We inspect large drains for cities and water companies, and our hired crawlers are too small for the big pipes.
We want our own tethered sewer inspection crawler: wheeled, with a steerable camera that can be raised.

1. Quantity: 100 a year. Aim for a works cost of EUR 14,000 each and no more than EUR 20,000 for tooling in all.
2. Pipes: round, 600 to 2,000 mm, and flat-floored culverts. The camera must reach the axis of any round pipe from 600 to 800 mm, and go from lowest to highest in 30 s.
3. Access: it is lowered by rope, hanging level, through a round opening of 900 mm. The hoisting point is rated 550 N. Two people carry it: 32 kg at most.
4. Floor: pass over hard debris 25 mm high.
5. Driving: at least 0.4 m/s on the level while pulling 100 N of tether, and steer.
6. Supply: our reel holds 48 V at the crawler, up to 10 A, with CAN and balanced video. Its seven-pin plug fits a panel socket with M20 x 1.5 thread. Rated consumption is 250 W.
7. Dead crawler: the reel drags it home with up to 1,000 N, and it must still come out of the shaft, whatever the camera's height.
8. Picture: see the whole wall, up to 100 degrees from straight ahead, with a full turn round the pipe in 12 s. Light the wall of a 2,000 mm pipe. Show the way back when reversing.
9. Environment: IP68 at 10 m of water, with silt and grit. Warn the operator of a leak before water does harm. Crews rinse it with a hose.
10. Locating: crews find it from the street with their 512 Hz receivers.

We have a general machine shop and an assembly room. Suppliers nearby do castings, sheet metal, plastics, rubber, gears, heat treatment, plating, printed parts and electronics.

The designer's answer:

**What the pipe and the shaft ask for**

1. *Camera height.* With tyres 470 mm wide overall, the shoulders touch a round pipe about 226 mm out and 8 mm up. The axis of an 800 mm pipe then lies √(400² − 226²) + 8 = 338 mm above the tyres' underside; in 600 mm it is about 205. The camera axis travels from 139 to 392 mm.

2. *Footprint.* Wheelbase 320 and track 362 mm put the whole machine, head included, inside a circle of about 780 mm.

3. *Mass.* The design figure is 25 kg. Adding up the pieces gives an estimate nearer 29, so the blow on the lamp is worked out for 29.

**Driving four wheels from a narrow hull**

4. *Two motors, not four.* Hub motors would need four sealed drives, and a wheel hanging over a joint would waste its share. One 75 W motor a side drives both wheels through gears, so either can use all the torque. Steering is by speed difference.

5. *Motors lengthwise.* Each is 157 mm long with clutch and encoder; the tub is 106 mm wide. They lie side by side and turn cross shafts through bevels of 16 and 40 teeth.
   - Torque: 3.4 × 40/16 = 8.5 N m, rated 7.5 after losses. On a 90 mm radius both sides pull 167 N.
   - Speed: 120 × 16/40 = 48 rpm, or 0.45 m/s.
   - At 15 N m peak an axle gear sees 15/0.0225 = 667 N, so the spur gears are case-hardened 16MnCr5.

6. *Dead crawler.* A tooth clutch on each motor opens without current, so the wheels roll. The M8 towing eye, rated 140 kg, sits at axle height.

7. *Tyres.* Sealed, four hollows of about 1.2 L would lift some 5 kg off the wheels under water. The tyres therefore flood through the inner sidewall and drain through the crown.

**Raising the head without moving it forward**

8. *Scissor, not arm or column.* A parallel arm of 360 mm would shift the head 175 mm lengthwise. A column needs 252 mm of stroke, but belly to folded platform box is 161 mm, so it would take several sealed stages. One scissor stage rises straight.

9. *Force.* Platform, head and half the bars weigh about 80 N (estimate). At the folded slope of 9.5° the slider needs 80 / tan 9.5° = 478 N. Two 180 N gas springs lengthen there by 0.59 mm per mm of slider travel and take 2 × 180 × 0.59 = 212 N, which leaves 266 N and friction, against 500 rated. In all they lengthen by 37 mm and give 13 J of the 20 J needed.

10. *Screw.* A Tr10 x 2 screw locks itself and needs no brake. At 7.3 mm/s the 175 mm stroke takes 24 s. An open screw would grind silt, so it runs in a tube, and only a smooth push rod passes a seal. A socket through a port in the tail folds the lift by hand in 88 turns.

11. *Stall against the crown.* At 60°, 1,000 N at the slider presses 1,000 × tan 60° = 1,730 N, and the lamp meets the crown first, 485 mm ahead of the rear pivots. Each outer bar sees 1,730 × 485/4 = 210 N m at the crossing. There it is 36 × 6 mm with a 10 mm hole: 1,268 mm³, so 166 MPa in bending. With end loads the worst section is estimated at 200 MPa, against 220 yield for 316. That is too close for an estimate: the section at the gas springs' holes has to be worked out, and the bars widened if it falls short. The controller cuts a stalled motor.

**Seeing the whole wall**

12. *Two head axes.* Endless rotation plus 135° of swing each way covers the wall. Past about 117° the middle of the picture meets the lamp.
    - Rotation: 0.4 N m × 44/22 = 0.8 N m, rated 0.75. Two 30 mm seals may take 0.3 (estimate).
    - Swing: 0.3 × 30/18 = 0.5 N m, rated 0.45. Both turn at 36°/s.
    - An eighteen-way slip ring carries the leads.

13. *Ring lamp.* A lamp on one side leaves shadows behind the head. Twelve LEDs in a ring light past it. The turning fork sweeps 119 mm; the ring's 128 mm bore leaves 4.5 mm all round.

14. *Lamp fixing.* At 0.45 m/s, 29 kg carries 3 J. If the lamp stops it in 4 mm, the peak is about 1.5 kN, so the bracket is 10 mm thick and dowels carry the blow into the side plates.

**Keeping water out and knowing when it gets in**

15. Hull, platform box and camera hold 0.3 bar of dry nitrogen, each with a pressure sensor. Lids have O-rings. Wheel and head shafts have two lip seals back to back, with grease between. The lamp is only purged, so its LED board has two bare gold-plated pads at its lower rim, 88 to 90 mm from the lamp's axis. The lowest LED ends within 86 mm, so water joins the pads first. The head board reads them through the two spare pins of the lamp's plug.

**Hanging level**

16. A bail of 16 x 2 stainless tube swings up 87°, which puts its apex over the folded crawler's estimated centre of mass. Over a shaft, lifting gear should bear four times its rating unbroken. At 2,200 N the apex of a 12 x 2 tube would see 1,100 × 86.5 / 136 mm³ = 700 MPa of some 500; this one sees 1,100 × 86.5 / 275 mm³ = 346.
   - Stops: the raised apex stands 17 mm behind the pivots, so at 2,200 N each stop takes 1,100 × 17/16 = 1,170 N. That acts 2.5 mm out from the hull and bends the 6 mm pin with 1,170 × 2.5 / 21.2 mm³ = 138 MPa.
   - Pivots: each takes √(1,100² + 1,170²) = 1,610 N, which bends its M6 core with 1,610 × 2.5 / 10.7 mm³ = 376 MPa of 800. The pressed ends see about 70.
   - The thick cable's loop folds beside the platform, about 4 mm inside the bail's legs. Further out, the rising bail would catch it.

**Making it, 100 a year**

- The tooling limit rules out die casting the hull. Sand castings risk leaking, and every seat would still be milled. Hull, boxes and the covers with O-ring grooves are milled 6061-T6.
- The tooling money goes into the tyre mould, which a hollow, lugged rubber tyre needs.
- Lift bars, lamp bracket, platform lid and lamp bezel are laser-cut; bars are then reamed in a jig.
- Shafts and housings are turned, with bearing seats in one chucking. Axle seal lands are ground and hard-chromed.
- Bought: motors, bevels, screw and nut, gas springs, bearings, seals, slip ring, cameras, converter, sonde.
- An isolated converter turns 48 V into 24 V. A thick power cable and a thin data cable climb the lift, clipped so that each folds in a loop.

**Assembly and service**

1. Hull upside down: cross shafts, lift motor, converter, then both drives on their bulkhead.
2. Axle units into side covers; idlers; close the covers.
3. Screw, push rod, tube and guide; lift gears; tail plate.
4. Scissor with rails, slid onto the push rod and pinned.
5. Platform, camera and lamp; cables; lid.
6. Boards, belly plate, leak test, nitrogen, bail, wheels.

A wheel comes off with one M6 screw. The camera's screws are reached through the lid while the box stays shut.

**Check against the brief**

1. Works cost and tooling: not costed; parts and mould have to be priced before release. Milling instead of casting tools, and bought drives, serve it.
2. Pipes: it fits from 600 mm up. Camera height: met, 139 to 392 mm. Time: 24 s at full speed, but the slider creeps over about the last 10 mm. 30 − 165 / 7.3 leaves 7.4 s for them, so it must creep at 1.4 mm/s or more: to be tested.
3. Opening: met, 780 mm. Bail: met, 346 MPa of some 500 at four times 550 N. Mass: 25 to 29 kg, to be weighed; level hang to be tested, and whether the thick cable's loop keeps clear of the bail.
4. Debris: 28 mm under the hull and 37 under the folded lamp, on unloaded tyres. They may squash by 28 − 25 = 3 mm at most: to be measured, and their wall thickened if they give more.
5. Speed met, 0.45 m/s; pull met by the drive, 167 N. Steering and grip in slime: to be tested.
6. Socket, 48 V, CAN and balanced video: met. Drives, lift, lamp and clutches take 221 of 250 W; head motors, cameras, head light and sonde add 13. Whether 16 W covers the boards and the converter's losses has to be worked out; if not, the drives must ease off while the lift runs.
7. Dead crawler: met for the eye, 1,370 N. With the lift up the bail is blocked, so the crawler is hoisted right out by the eye, tail up. The raised head makes it hang about 16° askew (estimate), 470 mm wide and some 550 deep; √(470² + 550²) = 723 mm passes the opening, and nobody leans over the shaft to wind it down: to be tested.
8. View: met, 117° clear on the picture's centre, a turn in 10 s, and a rear camera. Light at 2,000 mm: to be tested.
9. IP68 and rinsing with a hose: to be tested. At 10 m the shaft seals face 0.98 − 0.3 = 0.7 bar, but plain lip seals are made for 0.5, so pressure-rated ones must replace them. Leak warning: three rooms have pressure sensors, but at 10 m the water outside presses harder than the gas, so whether the warning comes in time is to be tested; if not, they need water pads too. In the lamp, water joins the pads at least 88 − 86 = 2 mm below the lowest LED; whether that is soon enough is to be tested too.
10. Locating: a 512 Hz sonde is fitted, level only with the lift folded; range to be tested.

Still open:
- Camera and lamp have no guard; the buyer has yet to say if one is wanted.
- With the lift up in deep water it tips forward at about 17° (estimate). The controller must lower it before that, by its inclinometer.
- The slider's pins are the hardest worked in a stall, at an estimated 1,160 of 1,300 MPa. With the hull clamped down they would bend, so they must become thicker or the lift motor's current limit lower; until then the lift is never stall-tested that way.
- Only the motors brake the wheels. Without current it can roll off down a sloping street, so two rubber wheel chocks (not in the model yet) come with it and go under the lower wheels there; in a pipe that falls away from the shaft the reel's brake must hold it, and in one that rises it can roll back, so nobody may stand below it. If that rule isn't enough for the buyer, it needs a brake that slips under the reel's pull.

design.py (build123d, millimetres) builds the pieces and their assembly, and ends with product, the parts list, where each made piece names the folder of its shop programs. Part 1 of 5:

FILE: design.py
"""Four-wheel sewer inspection crawler with scissor lift, pan-and-rotate camera and ring lamp. Right is +x, forward +y."""
import math
from collections import namedtuple
from functools import cache

from build123d import *
from build123d.topology import SkipClean


def sin(angle):
    return math.sin(math.radians(angle))


def cos(angle):
    return math.cos(math.radians(angle))


def tan(angle):
    return math.tan(math.radians(angle))


def polar(radius, *angles):
    return [(radius * cos(a), radius * sin(a)) for a in angles]


def pairs(*points):
    """Each point and its mirror image in x."""
    return [(s * x, y) for x, y in points for s in SIDES]


def both(*half):
    """A closed outline from its right half."""
    return [*half, *[(-x, *rest) for x, *rest in reversed(half) if x]]


SIDES = (-1, 1)  # left, right
EDGE = 0.4  # lead-in of shafts, seats and pin holes
SEAL_LEAD, SEAT_LEAD = 20, (0.75, 30)  # angle of the cones that lead a shaft through its seals; depth and angle of a milled seal seat's mouth
SLIP = 0.03  # off a spigot, or a shaft under a keyed, pinned or glued hub
RUN = 0.05  # off a shaft in a running fit
TIGHT = 0.04  # on a shaft in a press fit
NIP = 0.02  # off a seat that grips a bearing's outer ring or a dowel pin
DOWEL_FLOAT = 1  # the slot for the second dowel of a pair is so much longer than wide
PITCH = {2: 0.4, 2.5: 0.45, 3: 0.5, 4: 0.7, 5: 0.8, 6: 1, 8: 1.25, 12: 1.5, 16: 1.5, 20: 1.5}
CLEARANCE = {2: 2.4, 2.5: 2.9, 3: 3.4, 4: 4.5, 5: 5.5, 6: 6.6, 8: 9}
Groove = namedtuple("Groove", "cord width depth land")  # O-ring face groove, and the land between it and the room it seals
THICK_RING, THIN_RING = Groove(2, 2.7, 1.55, 1.2), Groove(1.5, 2.1, 1.15, 1.2)
Bearing = namedtuple("Bearing", "name bore outside width")
Seal = namedtuple("Seal", "bore outside width")  # DIN 3760
Clip = namedtuple("Clip", "d thick groove lug")  # DIN 471 and 472
Key = namedtuple("Key", "width length in_shaft in_hub edge")  # DIN 6885 A
Motor = namedtuple("Motor", "d gearbox can encoder shaft out boss circle screw angles")
Tube = namedtuple("Tube", "d wall length tip")  # tip: the small end of its lead-in cone

# Wheels
TYRE_D, TRACK, WHEELBASE = 180, 362, 320
AXLE_Z = TYRE_D / 2
TYRE_ARCS = [(250, 7), (24, 83), (30, 28)]  # radius and sweep of crown, shoulder and sidewall
TYRE_WALL, FLOOD_D, FLOOD_R, FLOOD_HOLES = 6, 10, 57, 7  # holes in the inner sidewall let the hollow tyre fill, so that it gives no lift, and take the hose that rinses it
DRAIN_D, DRAINS = 8, 14  # through the crown, where the hollow is deepest, so that it runs empty as it stands
KNOBS, KNOB_HIGH, KNOB_SIZE, KNOB_DRAFT = 28, 3, (14, 15), 30
KNOB_ROWS = [(0, 0), (0, 0.48), (0, 0.96), (1, 0.3), (1, 0.72)]  # arc, and how far along it
RIM_D, RIM_HALF, RIM_LIP, RIM_WALL, RIM_WEB = 84, 44.5, 4, 2.5, 20
RIM_WINDOW, RIM_WINDOW_R, RIM_WINDOWS, WASHER_D, WASHER_T = 15, 30.5, 10, 24, 4

# Hull, which stands under water
CORE_HALF, CHEEK_X, TUB_HALF, LEDGE_X, GEAR_FLOOR = 66, 84, 53, 44, 70
TAIL_Y, NOSE_Y, TUB_Y = -205, 221, (-180, 208)  # the tyres meet a sill before nose or tail does
KEEL_Z, BELLY_Z, CEILING_Z, DECK_Z, EAR_Z = 28, 33, 103, 108, 124
TUB_R, WEB_X = 9, 57
WEB = [(19, 52), (30, 48), (135, 48), (143, 68), (171, 68), (171, 93), (95, 93), (82, 86), (70, 93), (35, 93), (19, 83)]
CHEEK = both((142, KEEL_Z, 15), (-TAIL_Y, 70, 15), (-TAIL_Y, EAR_Z, 18), (128, EAR_Z, 15), (104, DECK_Z, 15))
COVER_T, PAD_T, PAD_D, TAIL_T = 6, 9, 62, 8
TOWER_HALF, TOWER_Y, TOWER_Z, TAIL_FLOOR = 25, -160, 143, -186
BOARD_T, BOARD_SIZE, BOARD_INSET = 1.6, (105, 70), 4
BOARDS = {"Power board": (-139, 56), "Motor board": (-67, 56), "Control board": (125, 44)}  # y of the middle, z of the ledges
CONVERTER, CONVERTER_Y, CONVERTER_Z = (37, 58, 13), -39, 99  # quarter brick
CONVERTER_HOLES = pairs((13, -23.6), (13, 23.6))
CONVERTER_PINS = {1: [(x, -25.4) for x in (7.62, 0, -7.62)], 1.5: [(x, 25.4) for x in (7.62, -7.62)]}  # by size: plus, enable and minus in; plus and minus out
CONVERTER_BOSS, CONVERTER_PIN_L, PIN_PLAY = (6, 2), 5.8, 0.3
INPUT_BOARD = both((40, -34, 2), (40, 8, 2), (24, 8, 3), (24, 31, 2))  # y from the converter's middle; narrow between the bevel wheels
DECK_GLANDS, WIRE_WAYS, BOARD_NOTCH = [(41, -155), (-21, -105)], pairs((35, 78)), (9, 20)
SOCKET_AT, REAR_CAMERA_AT, VALVE_AT, EYE_AT = (-40, 74), (40, 83), (40, 60), (0, AXLE_Z)
EYE_THREAD, EYE_L, EYE_BOSS = 8, 13, (26, 13)  # DIN 580
PORT_THREAD, PORT_PLUG_L, PORT_COLLAR, PORT_SEAL = 12, 12, (17, 3), Seal(12.7, 18, 1.5)  # DIN 908, on a bonded seal

# Lowering bail: it lies on the rear ears, and raised to its stops has its apex over the folded crawler's centre of mass
BAIL_D, BAIL_WALL, BAIL_BEND_R, BAIL_BEND = 16, 2, 30, 60
BAIL_Y, BAIL_Z, BAIL_LEG, BAIL_TAIL, BAIL_FLAT, BAIL_UP = 80, EAR_Z + BAIL_D / 2, 280, 19, 47, 87
BAIL_PIVOT, BAIL_STOP, BAIL_STOP_ARM, BAIL_STOP_IN = (8, 5, 6, 11), (6, 16), 16, 11  # shoulder screw: shoulder, its length, thread, its length
BAIL_X, BAIL_FLAT_W = CHEEK_X + BAIL_PIVOT[1] / 2, math.pi * (BAIL_D - BAIL_WALL) / 2 + BAIL_WALL
BAIL_STOP_OFF = (BAIL_FLAT_W + BAIL_STOP[0]) / 2
BAIL_STOP_AT = (BAIL_Y + BAIL_STOP_ARM * cos(BAIL_UP) - BAIL_STOP_OFF * sin(BAIL_UP), BAIL_Z - BAIL_STOP_ARM * sin(BAIL_UP) - BAIL_STOP_OFF * cos(BAIL_UP))
BAIL_LUG = [(-36, CEILING_Z), (-36, DECK_Z), (-26, DECK_Z, 8.5), (-10, BAIL_Z + 9, 10), (11, BAIL_Z + 9, 10), (11, DECK_Z, 8.5), (20, DECK_Z), (20, CEILING_Z)]  # y from the pivot

# Wheel drives
MODULE, AXLE_TEETH, IDLER_TEETH, GEAR_X, GEAR_W, GEAR_HUB = 1.5, 30, 40, 73, 10, 11
IDLER_Y = (MODULE * (AXLE_TEETH + IDLER_TEETH) / 2, MODULE * (AXLE_TEETH + 3 * IDLER_TEETH) / 2)
GEAR_Z = AXLE_Z - math.sqrt(IDLER_Y[0] ** 2 - (WHEELBASE / 2 - IDLER_Y[1]) ** 2)
IDLERS = [(y, GEAR_Z) for y in (-IDLER_Y[1], -IDLER_Y[0], *IDLER_Y)]
AXLES = pairs((WHEELBASE / 2, AXLE_Z))
IDLER_PIN, IDLER_PIN_X, IDLER_BUSH_D, IDLER_BUSH_L = (10, 28), 59, 14, 13
BEVEL_MODULE, BEVEL_TEETH, BEVEL_FACE = 1.25, (16, 40), 8
DRIVE_MOTOR, CLUTCH_L, MOTOR_X = Motor(42, 50, 60, 13, 8, 24, 25, 35, 4, (45, 135, 225, 315)), 34, 22.5
BULKHEAD_Y, BULKHEAD_Z, BULKHEAD_HALF, BULKHEAD_FOOT = (27, 43), (46, 93), 40, 6
PINION_BEARING, SPRING_PIN, SPRING_PIN_Y = Bearing("6902", 15, 28, 7), (3, 14), 36.5
AXLE_BEARING, CROSS_BEARING, END_BEARING = Bearing("6002", 15, 32, 9), Bearing("6902", 15, 28, 7), Bearing("6800", 10, 19, 5)
AXLE_SEAL, AXLE_CLIP, HOUSING_CLIP = Seal(20, 35, 7), Clip(15, 1, 14.3, 3.6), Clip(32, 1.2, 33.7, 5.4)
GEAR_KEY = Key(5, 16, 3, 2.3, 0.3)
HOUSING_X, HOUSING_D, SPIGOT_D, FLANGE_T = CHEEK_X + PAD_T, 42, 30, 12
AXLE_BEARING_X = (GEAR_X + GEAR_W + GEAR_HUB, 140)
CROSS_BEARING_X, END_BEARING_X, BEVEL_X = GEAR_X - GEAR_HUB - CROSS_BEARING.width, 85.5, 30
WHEEL_SEAT_D, WHEEL_SEAT_X = 16, (TRACK - RIM_WEB) / 2
HOUSING_END = WHEEL_SEAT_X - 0.5  # the narrow gap to the rim's web keeps grit from the seals
GRIT_WASHER_D, GRIT_WASHER_T = 34, 2  # runs in the housing's mouth, and shuts the inner end of the rim's keyway
AXLE_LAND_END, AXLE_TIP = WHEEL_SEAT_X - GRIT_WASHER_T, 17.6
AXLE_SEAL_X = (153.3, AXLE_LAND_END - AXLE_SEAL.width - 0.5)  # back to back with grease between: the inner one holds the gas in, the outer one the water out
HOUSING_SCREWS, HOUSING_RING_R = polar(21, 45, 135, 225, 315), 25
COVER_SCREWS = [(0, GEAR_Z - 34), (0, GEAR_Z + 34), *pairs((82.5, GEAR_Z - 33.5), (82.5, GEAR_Z + 33.5), (128, 111), (196, AXLE_Z), (160, 50))]
JACKING_HOLES = pairs((190, 112))  # two cover screws push the cover off its pins here
BELLY_SCREW_Y = range(-190, 216, 81)
BELLY_SCREWS = pairs(*[(60.3, y) for y in BELLY_SCREW_Y], (22, BELLY_SCREW_Y[0]), (22, BELLY_SCREW_Y[-1]))
TAIL_SCREWS = pairs((42, 42), (60.5, 58), (60.5, 88), (33, 102.5), (19.5, 137.5))
BULKHEAD_SCREWS, BULKHEAD_DOWELS, BULKHEAD_DOWEL = pairs((47.5, 32)), pairs((47.5, 39.5)), (4, 20)

# Lift
BAR_L, BAR_W, BAR_T, BAR_EYE = 360, 15, 6, 17
BAR_BELLY_L, BAR_BELLY_FLAT, OUTER_BELLY_W, INNER_BELLY_W = 300, 50, 36, 28  # all bars widen to the crossing, where a lift that stalls against the crown bends them most
MIDDLE_EYE, MIDDLE_EYE_BLEND = 24, 10  # on the inner bars' lower edge, which stays straight for the gas springs' feet to pass
LOW, POSE, HIGH = 9.5, 58, 60
PIVOT_Y, PIVOT_Z = -135, 119
SLIDER_Y, TOP_Z = PIVOT_Y + BAR_L * cos(POSE), PIVOT_Z + BAR_L * sin(POSE)
SLIDER_ENDS = (PIVOT_Y + BAR_L * cos(HIGH), PIVOT_Y + BAR_L * cos(LOW))
RAIL_X, RAIL_T, RAIL_H, RAIL_Y = 55, 10, 22, (-175, 275)
PIN_D, BUSH_D, BUSH_RIM, BUSH_L, BUSH_FLANGE, END_PLAY = 6, 8, 12, 7, 1, 0.2
MIDDLE_PIVOT, MIDDLE_BUSH_D, MIDDLE_BUSH_RIM = (8, 8, 6), 10, 15  # shoulder screw: shoulder, its length, thread
OUTER_X = RAIL_X - BUSH_FLANGE - END_PLAY - BAR_T
INNER_X = OUTER_X - BUSH_FLANGE - END_PLAY - BAR_T
SLIDER_HALF, SLIDER_GAP, SLIDER_H = INNER_X - BUSH_FLANGE - END_PLAY, 22.5, 20  # a yoke, whose arms pass the rod guide
SLIDER_BODY = (-22, 1, 13)  # from its pins: the arms' ends, back and front of the cross bar
MAGNET, MAGNET_X, MAGNET_Y, MAGNET_FLOOR = (6, 6), 31.5, -17, 1  # it is potted from above, on a floor of the slider's own metal
REED_X = MAGNET_X - 6  # the magnet's pole passes over one blade; over the contact its field would cancel
SLOT_H, SHOE_L, SHOE_T, SHOE_PLAY = 12, 20, 8, 0.25
LOWER_ROD_AT, LOWER_ROD_D, UPPER_ROD_AT, UPPER_ROD_D = (20, 15), 10, (304, 0), 12
STRUT_ARM, STRUT_ANGLE = 24, 20
STRUT_AT = (BAR_L / 2 - STRUT_ARM * cos(STRUT_ANGLE), -STRUT_ARM * sin(STRUT_ANGLE))
STRUT_X, STRUT_PIN, STRUT_EYE, STRUT_TUBE, STRUT_ROD = OUTER_X - 14, 8, (14, 3.5), (12, 72), 4
POST_Y, POST_D = 263, 20
RAIL_SCREWS = (-165, -95, -15, 22)
OUTER_CLIP_AT, INNER_CLIP_AT = (105, 0), (280, 0)  # P-clips for the thick cable, on the right bars
CLIP_SLEW = 25  # both are turned off their bars' line, so that they open the loop in which the cable folds
THICK_CLIP, THIN_CLIP, LOOM_CLIP = 7, 5, 3  # bores of the P-clips
P_CLIP_W, P_CLIP_T, P_CLIP_BEND, P_CLIP_HOLE, P_CLIP_LEG, P_CLIP_END = 10, 1.2, 1, 4.4, 8, 5
BEACON, BEACON_STUD, HOLDER, HOLDER_SEAT = (22, 38), (8, 16), (28, 44, 28), 12
HOLDER_CLIP_AT = (-3, -20)  # P-clip for the thin cable, on the holder's left side
LIFT_MOTOR, LIFT_TEETH = Motor(36, 33, 57, 14, 8, 19, 22, 28, 3, (45, 135, 225, 315)), (52, 26)
FINE_MODULE, FINE_W = 1, 6
LIFT_MOTOR_Z = PIVOT_Z - FINE_MODULE * sum(LIFT_TEETH) / 2
SCREW_D, SCREW_LEAD, SCREW_Y = 10, 2, (-205.5, 24)  # Tr10 x 2; its journal lies under the thread's root of 7.5
SCREW_HEX = (4, 6)
SCREW_BEARING, SCREW_SHIM, MOTOR_CLIP, TOWER_CLIP = Bearing("727 AC", 7, 22, 7), (13, 1), Clip(8, 0.8, 7.6, 3), Clip(22, 1, 23, 4.2)
SCREW_BEARING_Y, LIFT_GEAR_L, LIFT_KEY = -183, 13, Key(2, 10, 1.2, 1, 0.2)
SCREW_SEAT_Y = SCREW_BEARING_Y + 2 * SCREW_BEARING.width
SCREW_SHOULDER_Y = SCREW_SEAT_Y + SCREW_SHIM[1]

# Screw and nut run dry inside a tube that is open to the hull; only the smooth push rod passes a seal
PUSH_ROD, SCREW_TUBE, TUBE_PLAY, SOLDER_GAP = Tube(14, 1.5, 198, 12.8), Tube(19, 1, 198, 17.8), 0.1, 0.05
NUT_D, NUT_THREAD, NUT_SOCKET, PLUG_IN, ROD_PIN = 16.5, 15, 6, 8, 4
PLUG_D, PLUG_L = PUSH_ROD.d - 2 * PUSH_ROD.wall - SOLDER_GAP, PLUG_IN + SLIDER_BODY[2] - SLIDER_BODY[1]
ROD_PIN_Y = (SLIDER_BODY[1] + SLIDER_BODY[2]) / 2
TUBE_RING_Y, TUBE_END_Y = -165.5, SCREW_SHOULDER_Y + SCREW_TUBE.length
GUIDE_Y, GUIDE_HALF, GUIDE_FOOT_HALF, GUIDE_FOOT, GUIDE_TOP, GUIDE_SCREWS = (24, 45), 12.5, 21.5, 5, PIVOT_Z + 12, pairs((17, 40))
GUIDE_BUSH, ROD_RING, ROD_RING_Y, WIPER = Seal(PUSH_ROD.d, 16, 6), Groove(1.78, 2.1, 1.55, 0), 38, Seal(PUSH_ROD.d, 18, 3)
GUIDE_PAD_HALF, GUIDE_PAD_Y, GUIDE_PAD_Z = 22, (33, 47), 96

# Platform; z counts from its pivots
BOX_Y, BRIDGE_Y, BOX_Z, LID_T = (-143, 55), (238, 333), (16, 47), 3
PLATE_T, PLATE_Z, PLATE_FRONT, DOUBLER_T = 6, (-16, BOX_Z[1] + LID_T), BRIDGE_Y[1] - 5, 1.5
PLATE_TAIL = [(BOX_Y[0], PLATE_Z[1], 3), (BOX_Y[0], 15, 1), (BOX_Y[0] + 7, 15, 2.1), (BOX_Y[0] + 7, 10.5, 2.1), (BOX_Y[0] - 5, 10.5, 3), (BOX_Y[0] - 5, PLATE_Z[0], 6)]
PLATE_WINDOW = [(-52, -8, 4), (18, -8, 4), (18, 15, 4), (-30, 15, 8), (-52, 4, 6)]
PLATE_SCREW_Z, PLATE_SCREW_Y, DOUBLER_SCREW, PLATE_CABLE = (24, 39), (-136, 45, 275), (-18, 42), (256, 0)
PLATE_SEAM_Y, PLATE_SEAM_W, PLATE_SEAM_DEEP = (52, 268), 1.5, 0.4  # the line between the lower screws; on both faces, as one plate serves both sides
BOX_ROOM, BOX_ROOM_Y, BOX_FLOOR = (90, 166), -46, 21
LID_SCREWS = pairs(*[(50.8, y) for y in (-122, -71, -20, 31)], (20, -136), (34, 44)), pairs((49.5, 250), (49.5, 318))
HEAD_BOARD, HEAD_BOARD_Y, HEAD_BOARD_Z = (84, 66), -73, 26
BOX_GLANDS, FRONT_GLANDS, BOX_VALVE_AT = [(32, -118), (0, -118), (-24, -118)], pairs((16, 31)), (22, -26)
BRACKET_T, BRACKET_SCREWS = 10, pairs((14, 79), (33, 79))  # folded, the lamp meets an obstacle first: its fixing takes 1.5 kN at the lower edge
BRIDGE_DOWEL, BRIDGE_DOWELS = (6, 16), [(253, 32), (311, 32)]  # they carry that blow into the side plates

# Camera; z counts forward from the back of its base, y up from its axis
CAMERA_Y, CAMERA_Z = 243, -39
BASE_L, BASE_HALF, BASE_R, BASE_LOW, BASE_TOP = 90, 34, 26, -42, BOX_Z[0] - CAMERA_Z
FIN_R, FIN_L, FIN_T, FIN_PITCH, FINS = 53, 48, 4, 10, 7
BASE_ROOM, CAP_T, CAP_VALVE_AT, PRESSURE_SENSOR = 29, 6, (15, 10), (10, 10, 5)
CAMERA_SCREWS, CAP_SCREWS = pairs((27, 280), (27, 314)), pairs((28, 49.5), (30.5, 12), (19, -26))
TURN_MOTOR, TURN_TEETH, TURN_GEAR_Z = Motor(22, 22, 26, 8, 4, 18, 12, 17, 2.5, (45, 135, 225, 315)), (22, 44), 17
TURN_MOTOR_Y = FINE_MODULE * sum(TURN_TEETH) / 2
MOTOR_PLATE_T, MOTOR_PLATE_SCREWS = 3, pairs((20, 27))
LEAD_BUSH, LOOM_BUSH, LEAD_BUSH_RIM, LEAD_BUSH_T, LEAD_BUSH_CH = Seal(3, 4.5, 5), Seal(4, 5.5, 6), {3: 7.5, 4: 9.5}, 0.75, 0.5  # they guard the leads in motor plate and trunnion
SPINDLE_BEARING, SPINDLE_SEAL, SPINDLE_CLIP, BASE_CLIP = Bearing("6805", 25, 37, 7), Seal(30, 40, 7), Clip(25, 1.2, 23.9, 4.4), Clip(37, 1.5, 39, 5.5)
SPINDLE_SEAL_Z, TRACK_NECK = (74.5, 82), (27, 2)  # two seals back to back, as on the axles; the track's neck clears the circlip's lugs
SPINDLE_BEARING_Z, SPINDLE_Z, SPINDLE_KEY, SPINDLE_SCREWS = (32, 62), (13, 90.5, 95), Key(4, 10, 2.5, 1.8, 0.2), polar(19.5, 45, 135, 225, 315)
SLIP_RING = (12.5, 26)
GAS_WAY_D, GAS_WAY_R, GAS_WAY_Z = 3, 9.3, 44  # leads the dry gas past the slip ring to fork and shell
INDEX_MAGNET, INDEX_R, INDEX_SWITCH, INDEX_SWITCH_R = (3, 2), 18, (6, 10, 4), 20.5

# Fork and shell, about the swing axis
FORK_BACK, FORK_ROOT, FORK_HALF, FORK_GAP, FORK_FLOOR, FORK_OUT, CHEEK_COVER_T = -80, -42, 27, 25, 38, 50, 3
SWING_Y = CAMERA_Y + SPINDLE_Z[2] - FORK_BACK
MOTOR_FLAT = 0.5
SWING_MOTOR, SWING_TEETH, SWING_FACE, SWING_W = Motor(16, 20, 27, 8, 3, 9, 6, 11, 2, (0, 180)), (18, 30, 30), FORK_FLOOR - 3.5, 5
SWING_IDLER_Y = -FINE_MODULE * sum(SWING_TEETH[1:]) / 2
SWING_MOTOR_Y = SWING_IDLER_Y - FINE_MODULE * sum(SWING_TEETH[:2]) / 2
SWING_BEARING, SWING_SEAL, SWING_RANGE, STOP_R, WIRE_WAY_Y = Bearing("6801", 12, 21, 5), Seal(12, 18, 3), 135, 16, -66.5
CHEEK_SCREWS = pairs((22.5, -74.5), (23.8, -44), (23.8, -12), (16.8, 16.8))
SHELL_R, SHELL_BAND, SHELL_FLAT, SHELL_FRONT, SHELL_FLOOR, STEM_D, STEM_END = 36, 34, 24.5, 27.5, -26, 8, 15
STEM_SHOULDER, STEM_TIP, STEM_TRACK, STEM_ROOM = 22, 10.2, 11.9, 12.3  # the chromed track passes the bearing; the narrow room round it keeps grit from the seals
TRUNNION_HEAD, STEM_JACKS = (28, 2.5), polar(11, 0, 180)  # two M3 screws draw a stem
SWING_MAGNET, SWING_SENSOR, LOOM_CLIP_Y = (6, 2.5), (16, 16, 5), -33  # the sensor reads the shell's own angle, whatever the clutch has slipped
ZOOM_D, BEZEL, BEZEL_SCREWS = 28, (46, 4), polar(20.3, 45, 135, 225, 315)
WINDOW, LIGHT_GLASS = (17, 2), Seal(19, 35, 3)  # lens and head light each have their own glass, with the black lens hood between them
HOOD_L, HOOD_FLANGE, HOOD_STOP, HOOD_MOUTH = 4, (20.2, 0.8), 15, 17.5
ZOOM_NOSE, ZOOM_SHOULDER_Z, LENS_D, BAFFLE = 18, 21.5, 14, (14, 1.5)  # the baffle, an O-ring, shuts the gap between hood and zoom module
HEAD_LED_R, HEAD_LED_W, HEAD_LED_ANGLES = 11.6, 4.6, range(0, 360, 60)
WAVE_WASHER_OD, WAVE_WASHER_ID, WAVE_WASHER_T, WAVE_WASHER_HIGH = 18, 12.2, 0.2, 0.8  # 1.38 high when free; presses the swing bearings with 25 N

# Ring lamp; z counts forward from its back
LAMP_Y, LAMP_D, LAMP_BORE, LAMP_L = BRIDGE_Y[1] + BRACKET_T, 204, 128, 21
LAMP_FIN_R, LAMP_FIN_GAP, LAMP_FIN_DEEP, LAMP_FIN_ARC = (70.5, 77.5, 88.5, 95.5), 4, 6.5, (178, 208)
LED_R, LEDS, CHANNEL_W, CHANNEL_Z, GLASS_W, GLASS_T, LAMP_BEZEL_T = 83, 12, 15, 10, 24, 3, 2
LED_ANGLES = range(0, 360, 360 // LEDS)
LED_SPOTS = polar(LED_R, *LED_ANGLES)
LED_BOARD_T = 0.8
LAMP_ENTRY_ANGLE, THERMAL_PAD_T, GASKET_T, GASKET_SQUEEZE = 165, 0.5, 2, 0.4
LED_SCREWS, LAMP_SOCKET = polar(LED_R, 45, 135, 225, 315), polar(LED_R, LAMP_ENTRY_ANGLE)
LAMP_SCREWS = pairs(*polar(78, 36), *polar(93, 36), *polar(94, 85))
LAMP_PORT, LAMP_TABLET, LAMP_TABLET_ANGLE = polar(88, 154.5), (9, 2), 345  # the port takes the hose for leak test and dry gas
LAMP_BEZEL_SCREWS = [point for radius in (98.5, 67.5) for point in polar(radius, *[a + 180 / LEDS for a in LED_ANGLES])]


# ---------------------------------------------------------------- faces, holes and profiles

def up(z):
    return Plane.XY.offset(z)


def down(z):
    """Looks down; its y is the piece's y and its x the piece's -x."""
    return Plane((0, 0, z), x_dir=(-1, 0, 0), z_dir=(0, 0, -1))


def side(s, x, y=0, z=0):
    """Looks out to the left or right; its y is up."""
    return Plane((s * x, y, z), x_dir=(0, s, 0), z_dir=(s, 0, 0))


def ahead(y, z=0, x=0):
    return Plane((x, y, z), x_dir=(-1, 0, 0), z_dir=(0, 1, 0))


def astern(y, z=0, x=0):
    return Plane((x, y, z), x_dir=(1, 0, 0), z_dir=(0, -1, 0))


def flipped(points, s=-1):
    return [(s * x, y) for x, y in points]


Holes = namedtuple("Holes", "kind face points d depth through")


def drilled(face, points, d, depth, through=True):
    return Holes("drilled", face, points, d, depth, through)


def clear(face, points, screw, depth):
    return drilled(face, points, CLEARANCE[screw], depth)


def sunk(face, points, screw, depth):
    return Holes("sunk", face, points, screw, depth, True)


def tapped(face, points, screw, depth, through=False):
    return Holes("tapped", face, points, screw, depth, through)


def reamed(face, points, d, depth, through=True):
    return Holes("reamed", face, points, d, depth, through)


def slotted(face, points, d, depth):
    """Dowel slots, along the face's x."""
    return Holes("slotted", face, points, d, depth, True)


def bored(face, points, d, depth, through=False):
    return Holes("bored", face, points, d, depth, through)


def seal_seat(face, points, d, depth):
    return Holes("seat", face, points, d, depth, False)


def tap_drill(screw):
    return round(round((screw - PITCH[screw]) * 20) / 20, 2)


def spots(holes, lift=0):
    return [holes.face.location * Pos(x, y, lift) for x, y in holes.points]


def outline(*corners):
    """A polygon; a third number rounds that corner."""
    with BuildSketch() as flat:
        Polygon(*[c[:2] for c in corners], align=None)
        for x, y, *radius in corners:
            if radius:
                fillet(flat.vertices().sort_by_distance((x, y, 0))[0], radius[0])
    return flat.sketch


def section(*corners):
    """Half a section through a round piece, as (radius, z)."""
    return Plane.XZ * outline(*corners)


def steps(start, *lands, hollow=False):
    """(radius, z) along a stepped shaft or bore, from lands (diameter, end). Outside corners get a lead-in, except at circlip grooves."""
    points, way = [], -1 if hollow else 1
    ends = [start, *[end for _, end in lands]]
    for k, (d, end) in enumerate(lands):
        lead = []
        for n in (k - 1, k + 1):
            inner = 0 <= n < len(lands)
            rise = way * (d - lands[n][0]) / 2 if inner else 9
            groove = 0 < n < len(lands) - 1 and ends[n + 1] - ends[n] < 2 and way * (lands[2 * n - k][0] - lands[n][0]) > 0
            lead.append(EDGE if rise >= 0.9 and not groove and end - ends[k] > 3 * EDGE else 0)
        points += [(d / 2 - way * lead[0], ends[k])] * bool(lead[0]) + [(d / 2, ends[k] + lead[0]), (d / 2, end - lead[1])] + [(d / 2 - way * lead[1], end)] * bool(lead[1])
    return points


def bore(start, *lands):
    return steps(start, *lands, hollow=True)


def coned(points, d, tip, way=1):
    """Gives the land of this diameter a seal's lead-in, at its start or, with way -1, at its end."""
    points = points[::way]
    k = next(k for k, (r, _) in enumerate(points) if r == d / 2)
    z = points[k - 1][1]
    return [*points[:k - 1], (tip / 2, z), (d / 2, z + way * abs(d - tip) / 2 / tan(SEAL_LEAD)), *points[k + 1:]][::way]


Turned = namedtuple("Turned", "outside inside", defaults=[()])


def turned(profile):
    inside = profile.inside or [(0, profile.outside[0][1]), (0, profile.outside[-1][1])]
    return section(*profile.outside, *reversed(inside))


@cache
def hole_shape(kind, d, depth, through):
    if kind == "slotted":
        with BuildPart() as slot:
            extrude(oblong(d + DOWEL_FLOAT, d), -depth)
            extrude(down(0) * oblong(d + DOWEL_FLOAT + 2 * EDGE, d + 2 * EDGE), EDGE, taper=45)
        return slot.part
    r = d / 2
    if kind == "tapped" and not through:
        core, floor = tap_drill(d) / 2, depth + 2 * PITCH[d]
        wall = [(r, 0), (r, -depth), (core, -depth), (core, -floor), (0, -floor - 0.364 * core)]
    elif kind == "sunk":
        head, r = 1.12 * d, CLEARANCE[d] / 2
        wall = [(head, 0), (r, r - head), (r, -depth), (0, -depth)]
    elif kind == "reamed" and not through:
        wall = [(r + EDGE, 0), (r, -EDGE), (r, -depth), (r - 0.1, -depth), (r - 0.1, -depth - 0.6), (0, -depth - 0.6 - 0.364 * (r - 0.1))]
    elif kind in ("reamed", "bored"):
        wall = [(r + EDGE, 0), (r, -EDGE), (r, -depth), (0, -depth)]
    elif kind == "seat":
        wall = [(r + SEAT_LEAD[0] * tan(SEAT_LEAD[1]), 0), (r, -SEAT_LEAD[0]), (r, -depth), (0, -depth)]
    else:
        wall = [(r, 0), (r, -depth), (0, -depth)]
    with BuildPart() as hole:
        revolve(section((0, 0), *wall), Axis.Z)
    return hole.part


def drill(patterns):
    """Cuts named hole patterns into the piece that is being built."""
    for holes in patterns.values():
        shape = hole_shape(holes.kind, holes.d, holes.depth, holes.through)
        with Locations(*spots(holes)):
            add(shape, mode=Mode.SUBTRACT)


def cut(sketch, depth):
    extrude(sketch, -depth, mode=Mode.SUBTRACT)


def disc(d, bore_d=0, at=(0, 0)):
    with BuildSketch() as flat:
        with Locations(at):
            Circle(d / 2)
            if bore_d:
                Circle(bore_d / 2, mode=Mode.SUBTRACT)
    return flat.sketch


def band(radius, width):
    return disc(2 * radius + width, 2 * radius - width)


def oblong(length, width, at=(0, 0)):
    with BuildSketch() as flat:
        with Locations(at):
            SlotOverall(length, width)
    return flat.sketch


def panel(x, y, radius, grow=0):
    """A rectangle from -x to x and from y[0] to y[1], with round corners."""
    return outline(*both((x + grow, y[0] - grow, radius + grow), (x + grow, y[1] + grow, radius + grow)))


def arc_slot(radius, width, start, sweep):
    with BuildSketch() as flat:
        with BuildLine() as middle:
            CenterArc((0, 0), radius, start, sweep)
        SlotArc(middle.line.edge(), width)
    return flat.sketch


def groove(room, ring):
    """The O-ring groove round a room, which is a function of how far its outline is grown."""
    with BuildSketch() as flat:
        add(room(ring.land + ring.width))
        add(room(ring.land), mode=Mode.SUBTRACT)
    return flat.sketch


def round_room(radius):
    return lambda grow=0: disc(2 * (radius + grow))


def tooth_gap(module, count):
    """The gap that follows a tooth on +x: involute flanks, 20 degrees."""
    pitch, base = module * count / 2, module * count / 2 * cos(20)
    root, tip, middle = pitch - 1.25 * module, pitch + 1.25 * module, 180 / count
    unwound = lambda r: math.sqrt((r / base) ** 2 - 1) - math.acos(base / r)
    half = lambda r: middle - math.degrees((math.pi * module / 2 - backlash(module)) / (2 * pitch) + unwound(pitch) - unwound(max(r, base)))
    at = lambda r, s: polar(r, middle + s * half(r))[0]
    foot = max(root, base)
    with BuildSketch() as flat:
        with BuildLine():
            for s in SIDES:
                ThreePointArc(*[at(r, s) for r in (foot, (foot + tip) / 2, tip)])
            Polyline(at(foot, -1), *[at(root, s) for s in SIDES if foot > root], at(foot, 1))
            Line(at(tip, -1), at(tip, 1))
        make_face()
    return flat.sketch


def backlash(module):
    return 0.08 * module


def tip_d(module, count):
    return module * (count + 2)


def meshed(angle, count, toward, other):
    """The angle at which a gear of other teeth, lying toward that direction, meshes with this one."""
    return (toward + 180 + 180 / other + (toward - angle) * count / other) % (360 / other)


def hob(module, count, start, width):
    """Cuts the gaps between the teeth into the blank that is being built."""
    gap = up(start + width) * tooth_gap(module, count)
    cut([(Rot(0, 0, 360 * k / count) * gap).face() for k in range(count)], width)


def broach(d, key, start, end):
    cut(up(end) * outline((0, -key.width / 2), (d / 2 + key.in_hub, -key.width / 2), (d / 2 + key.in_hub, key.width / 2), (0, key.width / 2)), end - start)


def key_face(d, z):
    return Plane((d / 2, 0, z), x_dir=(0, 0, 1), z_dir=(1, 0, 0))


def keyseat(d, key, z):
    cut(key_face(d, z) * oblong(key.length, key.width), key.in_shaft)


def clip_reach(d):
    """From the cable in a P-clip to its screw."""
    return d / 2 + P_CLIP_LEG


def clip_lands(clip, z, d, below=True):
    """Lands up to and through the groove of a circlip that bears on a face at z, from below or from above."""
    slot = clip.thick + 0.1
    return [(d, z - slot), (clip.groove, z)] if below else [(d, z), (clip.groove, z + slot)]


# ---------------------------------------------------------------- hull

@cache
def gear_room(grow=0):
    with BuildSketch() as flat:
        with Locations(*IDLERS):
            Circle(tip_d(MODULE, IDLER_TEETH) / 2 + 1.5 + grow)
        with Locations(*AXLES, (0, GEAR_Z)):
            Circle(tip_d(MODULE, AXLE_TEETH) / 2 + 1.5 + grow)
        fillet([v for v in flat.vertices() if min(abs(v.Y - GEAR_Z), abs(v.Y - AXLE_Z)) > 0.01], 12 - grow)
    return flat.sketch


def web():
    """Where the wall behind the gears is thinned: round the bosses of the idler pins, and clear of the screws."""
    with BuildSketch() as flat:
        for s in SIDES:
            add(outline(*[(s * y, z, 5) for y, z in WEB][::s]))
        with Locations(*IDLERS):
            Circle(IDLER_PIN[0], mode=Mode.SUBTRACT)
    return flat.sketch


def tub_room(grow=0):
    return panel(TUB_HALF, TUB_Y, TUB_R, grow)


def tail_room(grow=0):
    g = grow
    return outline(*both((52 + g, 51 - g, 7 + g), (52 + g, 95 + g, 7 + g), (25 + 0.4 * g, 95 + g, 8 - g), (16 + g, 104 + 0.4 * g, 8 - g), (16 + g, PIVOT_Z + 16 + g, 15 + g)))


def tail_outline():
    return outline(*both((CORE_HALF, KEEL_Z + 0.5, 5), (CORE_HALF, DECK_Z, 5), (TOWER_HALF, DECK_Z, 6.5), (TOWER_HALF, TOWER_Z, 5)))


def ledge(s, x, y0, y1):
    """A pad on the tub's wall, blended in for the cutter."""
    run = TUB_HALF - x
    corners = [(TUB_HALF + 1, y0 - run - 5), (TUB_HALF, y0 - run - 5), (TUB_HALF, y0 - run, TUB_R), (x, y0, 4), (x, y1, 4), (TUB_HALF, y1 + run, TUB_R), (TUB_HALF, y1 + run + 5), (TUB_HALF + 1, y1 + run + 5)]
    return outline(*[(s * c[0], *c[1:]) for c in corners])


def board_holes(size, y=0):
    return pairs(*[(size[0] / 2 - BOARD_INSET, y + s * (size[1] / 2 - BOARD_INSET)) for s in SIDES])


def motor_holes(motor, x=0, y=0):
    return [(x + u, y + v) for u, v in polar(motor.circle / 2, *motor.angles)]


LEDGES = [(LEDGE_X, -114, -92, 56), (LEDGE_X, -42, -30, 56), (LEDGE_X, 88, 100, 44), (LEDGE_X, 150, 162, 44), (39, 26, 46, BULKHEAD_Z[1])]
CORNER_LEDGE = [(LEDGE_X - TUB_R - 1, TUB_Y[0] - 1), (LEDGE_X - TUB_R - 1, TUB_Y[0]), (LEDGE_X, TUB_Y[0], TUB_R), (LEDGE_X, -164, 4), (TUB_HALF, -155, TUB_R), (TUB_HALF, -150), (TUB_HALF + 1, -150), (TUB_HALF + 1, TUB_Y[0] - 1)]
HULL_HOLES = {
    "belly plate": tapped(down(BELLY_Z), BELLY_SCREWS, 4, 9),
    **{name.lower(): tapped(down(z), board_holes(BOARD_SIZE, y), 3, 7.5) for name, (y, z) in BOARDS.items()},
    "bulkhead": tapped(down(BULKHEAD_Z[1]), BULKHEAD_SCREWS, 5, 10),
    "bulkhead dowels": reamed(down(BULKHEAD_Z[1]), BULKHEAD_DOWELS, BULKHEAD_DOWEL[0] - NIP, BULKHEAD_FOOT + 1, False),
    "rod guide": tapped(up(DECK_Z), GUIDE_SCREWS, 4, 8.2),
    "converter": tapped(down(CONVERTER_Z), [(x, y + CONVERTER_Y) for x, y in CONVERTER_HOLES], 3, 6.2),
    "rails": tapped(up(DECK_Z), pairs(*[(RAIL_X + RAIL_T / 2, y) for y in RAIL_SCREWS]), 5, 10),
    "glands": tapped(up(DECK_Z), DECK_GLANDS, 12, DECK_Z - CEILING_Z, True),
    "tail plate": tapped(astern(TAIL_Y), TAIL_SCREWS, 4, 9.5),
    "screw bearings": bored(astern(TAIL_FLOOR), [(0, PIVOT_Z)], SCREW_BEARING.outside, SCREW_SEAT_Y - TAIL_FLOOR),
    "screw tube": bored(astern(SCREW_SEAT_Y), [(0, PIVOT_Z)], SCREW_TUBE.d + TUBE_PLAY, TOWER_Y - SCREW_SEAT_Y, True),
    "lift motor boss": bored(astern(TAIL_FLOOR), [(0, LIFT_MOTOR_Z)], LIFT_MOTOR.boss, TUB_Y[0] - TAIL_FLOOR, True),
    "lift motor": clear(astern(TAIL_FLOOR), motor_holes(LIFT_MOTOR, 0, LIFT_MOTOR_Z), 3, TUB_Y[0] - TAIL_FLOOR),
    "wire ways": drilled(astern(TAIL_FLOOR), WIRE_WAYS, 12, 9),
    **{f"{name} {hand}": holes for s, hand in zip(SIDES, ("left", "right")) for name, holes in {
        "cover": tapped(side(s, CHEEK_X), COVER_SCREWS, 4, 9.5),
        "bail pivot": tapped(side(s, CHEEK_X), flipped([(BAIL_Y, BAIL_Z)], s), BAIL_PIVOT[2], BAIL_PIVOT[3] + 1.5),
        "bail stop": reamed(side(s, CHEEK_X), flipped([BAIL_STOP_AT], s), BAIL_STOP[0] - NIP, BAIL_STOP_IN, False),
        "idler pins": reamed(side(s, GEAR_FLOOR), IDLERS, IDLER_PIN[0] - NIP, GEAR_FLOOR - IDLER_PIN_X, False),
        "cross bearing": bored(side(s, GEAR_FLOOR), [(0, GEAR_Z)], CROSS_BEARING.outside - NIP, GEAR_FLOOR - CROSS_BEARING_X),
        "cross shaft": drilled(side(s, CROSS_BEARING_X), [(0, GEAR_Z)], 25, CROSS_BEARING_X - TUB_HALF)}.items()}}


def make_hull():
    with BuildPart() as hull:
        extrude(up(BELLY_Z) * outline(*both((CORE_HALF, TAIL_Y), (CORE_HALF, NOSE_Y))), DECK_Z - BELLY_Z)
        for s in SIDES:
            extrude(side(s, CORE_HALF) * outline(*CHEEK), CHEEK_X - CORE_HALF)
            extrude(side(s, CORE_HALF, BAIL_Y) * outline(*[(s * y, *rest) for y, *rest in BAIL_LUG][::-s]), CHEEK_X - CORE_HALF)
            cut(side(s, CHEEK_X) * gear_room(), CHEEK_X - GEAR_FLOOR)
            cut(side(s, GEAR_FLOOR) * web(), GEAR_FLOOR - WEB_X)
        extrude(astern(TOWER_Y) * outline(*both((TOWER_HALF + 8, CEILING_Z), (TOWER_HALF + 8, DECK_Z), (TOWER_HALF, DECK_Z, 6.5), (TOWER_HALF, TOWER_Z, 5))), TOWER_Y - TAIL_Y)
        cut(up(CEILING_Z) * tub_room(), CEILING_Z - BELLY_Z)
        for s in SIDES:
            for x, y0, y1, z in LEDGES:
                extrude(up(z) * ledge(s, x, y0, y1), CEILING_Z - z)
            z = BOARDS["Power board"][1]
            extrude(up(z) * outline(*[(s * x, *rest) for x, *rest in CORNER_LEDGE]), CEILING_Z - z)
        extrude(up(CONVERTER_Z) * panel(CONVERTER[0] / 2 + 1, (CONVERTER_Y - 30, CONVERTER_Y + 30), 3), CEILING_Z - CONVERTER_Z)
        extrude(up(GUIDE_PAD_Z) * panel(GUIDE_PAD_HALF, GUIDE_PAD_Y, 4), CEILING_Z - GUIDE_PAD_Z)
        cut(astern(TAIL_Y) * tail_room(), TAIL_FLOOR - TAIL_Y)
        drill(HULL_HOLES)
        extrude(astern(SCREW_BEARING_Y, PIVOT_Z) * disc(TOWER_CLIP.groove), TOWER_CLIP.thick + 0.1, mode=Mode.SUBTRACT)
        cut(astern(TUBE_RING_Y, PIVOT_Z) * disc(SCREW_TUBE.d + 2 * THIN_RING.depth), THIN_RING.width)
    return hull.part


BAIL_APEX = BAIL_LEG + BAIL_X * sin(BAIL_BEND / 2) / cos(BAIL_BEND / 2)  # from the pivots to where the two slants would meet
BAIL_HOLES = [(BAIL_PIVOT[0] + 0.2, 0), (3, -55)]  # size and y of the pivot and the drain in each leg


def make_bail():
    """The pivots lie on x, the apex toward -y; both ends are pressed flat."""
    flat_end = BAIL_TAIL - BAIL_FLAT
    round_end = flat_end - 1.2 * BAIL_D
    with BuildPart() as bail:
        with BuildLine() as path:
            FilletPolyline((-BAIL_X, round_end), (-BAIL_X, -BAIL_LEG), (0, -BAIL_APEX), (BAIL_X, -BAIL_LEG), (BAIL_X, round_end), radius=BAIL_BEND_R)
        sweep(astern(round_end, 0, -BAIL_X) * disc(BAIL_D, BAIL_D - 2 * BAIL_WALL), path.line)
        flat = Rot(0, 0, 90) * oblong(BAIL_FLAT_W, 2 * BAIL_WALL)
        for s in SIDES:
            loft([astern(flat_end, 0, s * BAIL_X) * flat, astern(round_end, 0, s * BAIL_X) * disc(BAIL_D)], ruled=True)
            extrude(astern(BAIL_TAIL, 0, s * BAIL_X) * flat, BAIL_FLAT)
        for d, y in BAIL_HOLES:
            extrude(side(1, 0, y) * disc(d), BAIL_X + BAIL_D, both=True, mode=Mode.SUBTRACT)
    return bail.part


BELLY_T, BELLY_RECESS = BELLY_Z - KEEL_Z, 2
BELLY_HOLES = {"screws": sunk(down(-BELLY_T), BELLY_SCREWS, 4, BELLY_T)}


def make_belly_plate():
    with BuildPart() as plate:
        extrude(panel(CORE_HALF - 0.3, (TAIL_Y + 0.3, NOSE_Y), 3), -BELLY_T)
        cut(groove(tub_room, THICK_RING), THICK_RING.depth)
        cut(tub_room(-2), BELLY_RECESS)
        drill(BELLY_HOLES)
    return plate.part


CLIP_ROOM, END_SEAT = (24, 1.2), END_BEARING_X + END_BEARING.width - CHEEK_X
COVER_HOLES = {
    "screws": clear(up(COVER_T), COVER_SCREWS, 4, COVER_T),
    "jacking": tapped(up(COVER_T), JACKING_HOLES, 4, COVER_T, True),
    "spigots": bored(down(0), AXLES, SPIGOT_D, PAD_T, True),
    "housings": sunk(down(0), [(x + u, y + v) for x, y in AXLES for u, v in HOUSING_SCREWS], 4, PAD_T),
    "locating idler pins": bored(down(0), IDLERS[1:3], IDLER_PIN[0] + 0.05, 3.5),
    "outer idler pins": bored(down(0), IDLERS[::3], IDLER_PIN[0] + 0.3, 3.5),
    "room for the circlip": drilled(down(0), [(0, GEAR_Z)], *CLIP_ROOM, False),
    "end bearing": bored(down(CLIP_ROOM[1]), [(0, GEAR_Z)], END_BEARING.outside - NIP, END_SEAT - CLIP_ROOM[1])}


def make_side_cover():
    with BuildPart() as cover:
        extrude(outline(*CHEEK), COVER_T)
        for at, d in [(AXLES[0], PAD_D), (AXLES[1], PAD_D), ((0, GEAR_Z), 32)]:
            extrude(disc(d, at=at), PAD_T)
        cut(down(0) * groove(gear_room, THICK_RING), THICK_RING.depth)
        drill(COVER_HOLES)
        cut(down(0) * disc(END_BEARING.outside - 3, at=(0, GEAR_Z)), END_SEAT + 0.5)
    return cover.part

TAIL_HOLES = {
    "screws": clear(up(TAIL_T), TAIL_SCREWS, 4, TAIL_T),
    "towing eye": tapped(up(TAIL_T + EYE_BOSS[1]), [EYE_AT], EYE_THREAD, EYE_L + 2),
    "hand drive": tapped(up(TAIL_T + EYE_BOSS[1]), [(0, PIVOT_Z)], PORT_THREAD, TAIL_T + EYE_BOSS[1], True),
    "tether socket": tapped(up(TAIL_T), [SOCKET_AT], 20, TAIL_T, True),
    "rear camera": tapped(up(TAIL_T), [REAR_CAMERA_AT], 16, TAIL_T, True),
    "fill valve": tapped(up(TAIL_T), [VALVE_AT], 8, TAIL_T, True)}


def make_tail_plate():
    with BuildPart() as plate:
        extrude(tail_outline(), TAIL_T)
        with BuildSketch(up(TAIL_T)):
            SlotCenterPoint((0, (EYE_AT[1] + PIVOT_Z) / 2), EYE_AT, EYE_BOSS[0])
        extrude(amount=EYE_BOSS[1])
        cut(down(0) * groove(tail_room, THICK_RING), THICK_RING.depth)
        drill(TAIL_HOLES)
    return plate.part


BULKHEAD_T, PINION_SEATS = BULKHEAD_Y[1] - BULKHEAD_Y[0], pairs((MOTOR_X, GEAR_Z))
BULKHEAD_HOLES = {
    "pinion bearings": bored(astern(BULKHEAD_Y[0]), PINION_SEATS, PINION_BEARING.outside - NIP, PINION_BEARING.width),
    "bosses": bored(astern(BULKHEAD_Y[0] + PINION_BEARING.width), PINION_SEATS, DRIVE_MOTOR.boss, BULKHEAD_T - PINION_BEARING.width, True),
    "motors": clear(astern(BULKHEAD_Y[0]), [p for seat in PINION_SEATS for p in motor_holes(DRIVE_MOTOR, *seat)], 4, BULKHEAD_T),
    "feet": clear(down(BULKHEAD_Z[1] - BULKHEAD_FOOT), BULKHEAD_SCREWS, 5, BULKHEAD_FOOT),
    "left dowel": reamed(down(BULKHEAD_Z[1] - BULKHEAD_FOOT), BULKHEAD_DOWELS[1:], BULKHEAD_DOWEL[0], BULKHEAD_FOOT),  # seen from below, the sides change places
    "right dowel": slotted(up(BULKHEAD_Z[1]), BULKHEAD_DOWELS[1:], BULKHEAD_DOWEL[0], BULKHEAD_FOOT),
    "pin ways below": drilled(down(BULKHEAD_Z[0]), pairs((MOTOR_X, SPRING_PIN_Y)), 4, GEAR_Z - BULKHEAD_Z[0] - DRIVE_MOTOR.boss / 2 + 1),
    "pin ways above": drilled(up(BULKHEAD_Z[1]), pairs((MOTOR_X, SPRING_PIN_Y)), 4, BULKHEAD_Z[1] - GEAR_Z - DRIVE_MOTOR.boss / 2 + 1)}


def make_motor_bulkhead():
    low, top, half = *BULKHEAD_Z, TUB_HALF - 1
    wall = both((BULKHEAD_HALF, low, 6), (BULKHEAD_HALF, top - BULKHEAD_FOOT, 3), (half, top - BULKHEAD_FOOT), (half, top))
    with BuildPart() as bulkhead:
        extrude(astern(BULKHEAD_Y[1]) * outline(*wall), BULKHEAD_T)
        drill(BULKHEAD_HOLES)
    return bulkhead.part


# ---------------------------------------------------------------- wheel drives; z of shafts counts from the middle of the hull

AXLE_SHOULDER_X = AXLE_BEARING_X[1] + AXLE_BEARING.width
HOUSING = Turned(steps(CHEEK_X + 0.5, (SPIGOT_D - SLIP, HOUSING_X), (PAD_D, HOUSING_X + FLANGE_T), (HOUSING_D, HOUSING_END)),
                 coned(bore(CHEEK_X + 0.5, (26, AXLE_BEARING_X[0]), *clip_lands(HOUSING_CLIP, AXLE_SHOULDER_X, AXLE_BEARING.outside, False), (AXLE_BEARING.outside, AXLE_SEAL_X[0]), (AXLE_SEAL.outside, HOUSING_END)),
                       AXLE_SEAL.outside, AXLE_SEAL.outside + 1, -1))
HOUSING_HOLES = {"screws": tapped(down(HOUSING_X), HOUSING_SCREWS, 4, 8.5)}


def make_axle_housing():
    with BuildPart() as housing:
        revolve(turned(HOUSING), Axis.Z)
        cut(down(HOUSING_X) * groove(round_room(HOUSING_RING_R), THIN_RING), THIN_RING.depth)
        drill(HOUSING_HOLES)
    return housing.part


def spacer(bearing, ends):
    length = ends[1] - ends[0] - bearing.width
    return Turned(steps(0, (bearing.outside - 0.2, length)), bore(0, (bearing.outside - 4, length)))


AXLE_SPACER, SPINDLE_SPACER = spacer(AXLE_BEARING, AXLE_BEARING_X), spacer(SPINDLE_BEARING, SPINDLE_BEARING_Z)


def make_turned(profile):
    with BuildPart() as piece:
        revolve(turned(profile), Axis.Z)
    return piece.part


def make_axle_spacer():
    return make_turned(AXLE_SPACER)


HUB_D = AXLE_BEARING.bore
AXLE_END = WHEEL_SEAT_X + RIM_WEB - 0.5
AXLE = Turned(coned(steps(GEAR_FLOOR + 0.5, *clip_lands(AXLE_CLIP, GEAR_X, HUB_D - SLIP), (HUB_D - SLIP, AXLE_BEARING_X[0]), (HUB_D, AXLE_SHOULDER_X), (AXLE_SEAL.bore, AXLE_LAND_END), (WHEEL_SEAT_D - SLIP, AXLE_END)),
                    AXLE_SEAL.bore, AXLE_TIP))
AXLE_KEYS = [(HUB_D, GEAR_X + 10.5), (WHEEL_SEAT_D, TRACK / 2)]
AXLE_HOLES = {"wheel screw": tapped(up(AXLE_END), [(0, 0)], 6, 16)}


def make_axle():
    with BuildPart() as axle:
        revolve(turned(AXLE), Axis.Z)
        for d, z in AXLE_KEYS:
            keyseat(d, GEAR_KEY, z)
        drill(AXLE_HOLES)
    return axle.part


CROSS_SHAFT = Turned(steps(BEVEL_X - 2.5, *clip_lands(AXLE_CLIP, BEVEL_X, HUB_D - SLIP), (HUB_D - SLIP, CROSS_BEARING_X), (HUB_D, GEAR_X - GEAR_HUB),
                           *clip_lands(AXLE_CLIP, GEAR_X + GEAR_W, HUB_D - SLIP, False), (HUB_D - SLIP, END_BEARING_X - 0.3), (12.5, END_BEARING_X), (END_BEARING.bore, END_BEARING_X + END_BEARING.width - 0.3)))
CROSS_KEYS = [(HUB_D, BEVEL_X + 12), (HUB_D, GEAR_X)]


def make_cross_shaft():
    with BuildPart() as shaft:
        revolve(turned(CROSS_SHAFT), Axis.Z)
        for d, z in CROSS_KEYS:
            keyseat(d, GEAR_KEY, z)
    return shaft.part


Gear = namedtuple("Gear", "module teeth start width blank key", defaults=[None])


def gear(module, count, width, hub, bore_d, key=None):
    """Teeth from z = 0, then the lands of the hub."""
    return Gear(module, count, 0, width, Turned(steps(0, (tip_d(module, count), width), *hub), bore(0, (bore_d, hub[-1][1] if hub else width))), key)


def make_gear(wheel, holes=None):
    with BuildPart() as piece:
        revolve(turned(wheel.blank), Axis.Z)
        hob(wheel.module, wheel.teeth, wheel.start, wheel.width)
        if wheel.key:
            broach(2 * min(r for r, _ in wheel.blank.inside), wheel.key, 0, wheel.blank.inside[-1][1])
        drill(holes or {})
    return piece.part


AXLE_GEAR = gear(MODULE, AXLE_TEETH, GEAR_W, [(24, GEAR_W + GEAR_HUB - 1), (22.5, GEAR_W + GEAR_HUB)], HUB_D, GEAR_KEY)
IDLER = gear(MODULE, IDLER_TEETH, GEAR_W, [], IDLER_BUSH_D)
IDLER_BUSH = Turned(steps(0, (IDLER_BUSH_D + TIGHT, IDLER_BUSH_L)), bore(0, (IDLER_PIN[0] + RUN + TIGHT, IDLER_BUSH_L)))  # pressing in closes the bore to a running fit
IDLER_HOLES = {"lightening": drilled(up(GEAR_W), polar(17.5, *range(0, 360, 60)), 14, GEAR_W)}


def make_axle_gear():
    return make_gear(AXLE_GEAR)


def make_idler():
    return make_gear(IDLER, IDLER_HOLES)


def make_idler_bush():
    return make_turned(IDLER_BUSH)


# ---------------------------------------------------------------- wheels

RIM_END = RIM_HALF + 3
RIM_SIDE = [(RIM_D / 2 - 0.05, RIM_HALF), (RIM_D / 2 + RIM_LIP, RIM_HALF), (RIM_D / 2 + RIM_LIP, RIM_END - 1.5), (RIM_D / 2 + RIM_LIP - 1.5, RIM_END)]
RIM = Turned([*[(r, -z) for r, z in reversed(RIM_SIDE)], *RIM_SIDE],
             bore(-RIM_END, (RIM_D - 2 * RIM_WALL, -RIM_WEB / 2), (WHEEL_SEAT_D, RIM_WEB / 2), (RIM_D - 2 * RIM_WALL, RIM_END)))
RIM_HOLES = {"windows": drilled(up(RIM_WEB / 2), polar(RIM_WINDOW_R, *range(0, 360, 360 // RIM_WINDOWS)), RIM_WINDOW, RIM_WEB)}


def make_rim():
    with BuildPart() as rim:
        revolve(turned(RIM), Axis.Z)
        broach(WHEEL_SEAT_D, GEAR_KEY, -RIM_WEB / 2, RIM_WEB / 2)
        drill(RIM_HOLES)
    return rim.part


WASHER_HOLES = {"screw": clear(up(WASHER_T), [(0, 0)], 6, WASHER_T)}


def make_wheel_washer():
    with BuildPart() as washer:
        extrude(disc(WASHER_D), WASHER_T)
        drill(WASHER_HOLES)
    return washer.part


GRIT_WASHER_HOLES = {"axle": drilled(up(GRIT_WASHER_T), [(0, 0)], WHEEL_SEAT_D + 0.2, GRIT_WASHER_T)}


def make_grit_washer():
    with BuildPart() as washer:
        extrude(disc(GRIT_WASHER_D), GRIT_WASHER_T)
        drill(GRIT_WASHER_HOLES)
    return washer.part


def carcass_point(arc, part, inset=0):
    """Radius, z and slope of the carcass, so far along one of its arcs."""
    r, z, slope = TYRE_D / 2 - KNOB_HIGH, 0, 0
    for k, (radius, sweep) in enumerate(TYRE_ARCS[:arc + 1]):
        end = slope + sweep * (part if k == arc else 1)
        r, z, slope = r + radius * (cos(end) - cos(slope)), z + radius * (sin(end) - sin(slope)), end
    return r - inset * cos(slope), z - inset * sin(slope), slope


def carcass(inset=0):
    """Half a section through the tyre without its knobs, so far under the skin."""
    at = lambda arc, part, s: (carcass_point(arc, part, inset)[0], s * carcass_point(arc, part, inset)[1])
    with BuildSketch(Plane.XZ) as flat:
        with BuildLine():
            ThreePointArc(at(0, 1, -1), at(0, 0, 1), at(0, 1, 1))
            for s in SIDES:
                for arc in (1, 2):
                    ThreePointArc(*[at(arc, part, s) for part in (0, 0.5, 1)])
                Polyline(at(2, 1, s), *[(RIM_D / 2 + RIM_LIP + 0.3, s * RIM_HALF)] * (not inset), (RIM_D / 2, s * (RIM_HALF - inset)))
            Line(*[(RIM_D / 2, s * (RIM_HALF - inset)) for s in SIDES])
        make_face()
    return flat.sketch


def knob_places():
    places = []
    for row, (arc, part) in enumerate(KNOB_ROWS):
        r, z, slope = carcass_point(arc, part, 1.5)
        places += [Rot(0, 0, 360 * (k + row % 2 / 2) / KNOBS) * Pos(r, 0, s * z) * Rot(0, 90 - s * slope, 0) for k in range(KNOBS) for s in (SIDES if z else (1,))]
    return places


def knob():
    with BuildPart() as block:
        with BuildSketch():
            Rectangle(*KNOB_SIZE)
        extrude(amount=KNOB_HIGH + 1.5, taper=KNOB_DRAFT)
    return block.part


def make_tyre_room():
    with BuildPart() as room:
        revolve(carcass(TYRE_WALL), Axis.Z)
    return room.part


DRAIN_ANGLES, DRAIN_L = [360 * (k / DRAINS + 0.5 / KNOBS) for k in range(DRAINS)], KNOB_HIGH + 2 * TYRE_WALL


def make_tyre(hollow=True):
    """If not hollow, it is as it leaves the mould: with its core in it, and undrilled."""
    block = knob()
    with BuildPart() as tyre, SkipClean():
        revolve(carcass(), Axis.Z)
        with PolarLocations(FLOOD_R, FLOOD_HOLES):
            Cylinder(FLOOD_D / 2, TYRE_D / 2, align=(Align.CENTER, Align.CENTER, Align.MAX), mode=Mode.SUBTRACT)
        revolve(carcass(TYRE_WALL), Axis.Z, mode=Mode.SUBTRACT if hollow else Mode.ADD)
        with Locations(*knob_places()):
            add(block, clean=False)
        if hollow:
            cut([(Rot(0, 0, angle) * (key_face(TYRE_D, 0) * disc(DRAIN_D))).face() for angle in DRAIN_ANGLES], DRAIN_L)
    return tyre.part


# ---------------------------------------------------------------- lift

def shoe_slot():
    return oblong(SLIDER_ENDS[1] - SLIDER_ENDS[0] + SHOE_L, SLOT_H, (sum(SLIDER_ENDS) / 2, 0))


RAIL_HOLES = {
    "pivot": reamed(up(RAIL_T), [(PIVOT_Y, 0)], BUSH_D, RAIL_T),
    "screws": clear(ahead(RAIL_H / 2, RAIL_T / 2), [(-y, 0) for y in (*RAIL_SCREWS, POST_Y)], 5, RAIL_H)}
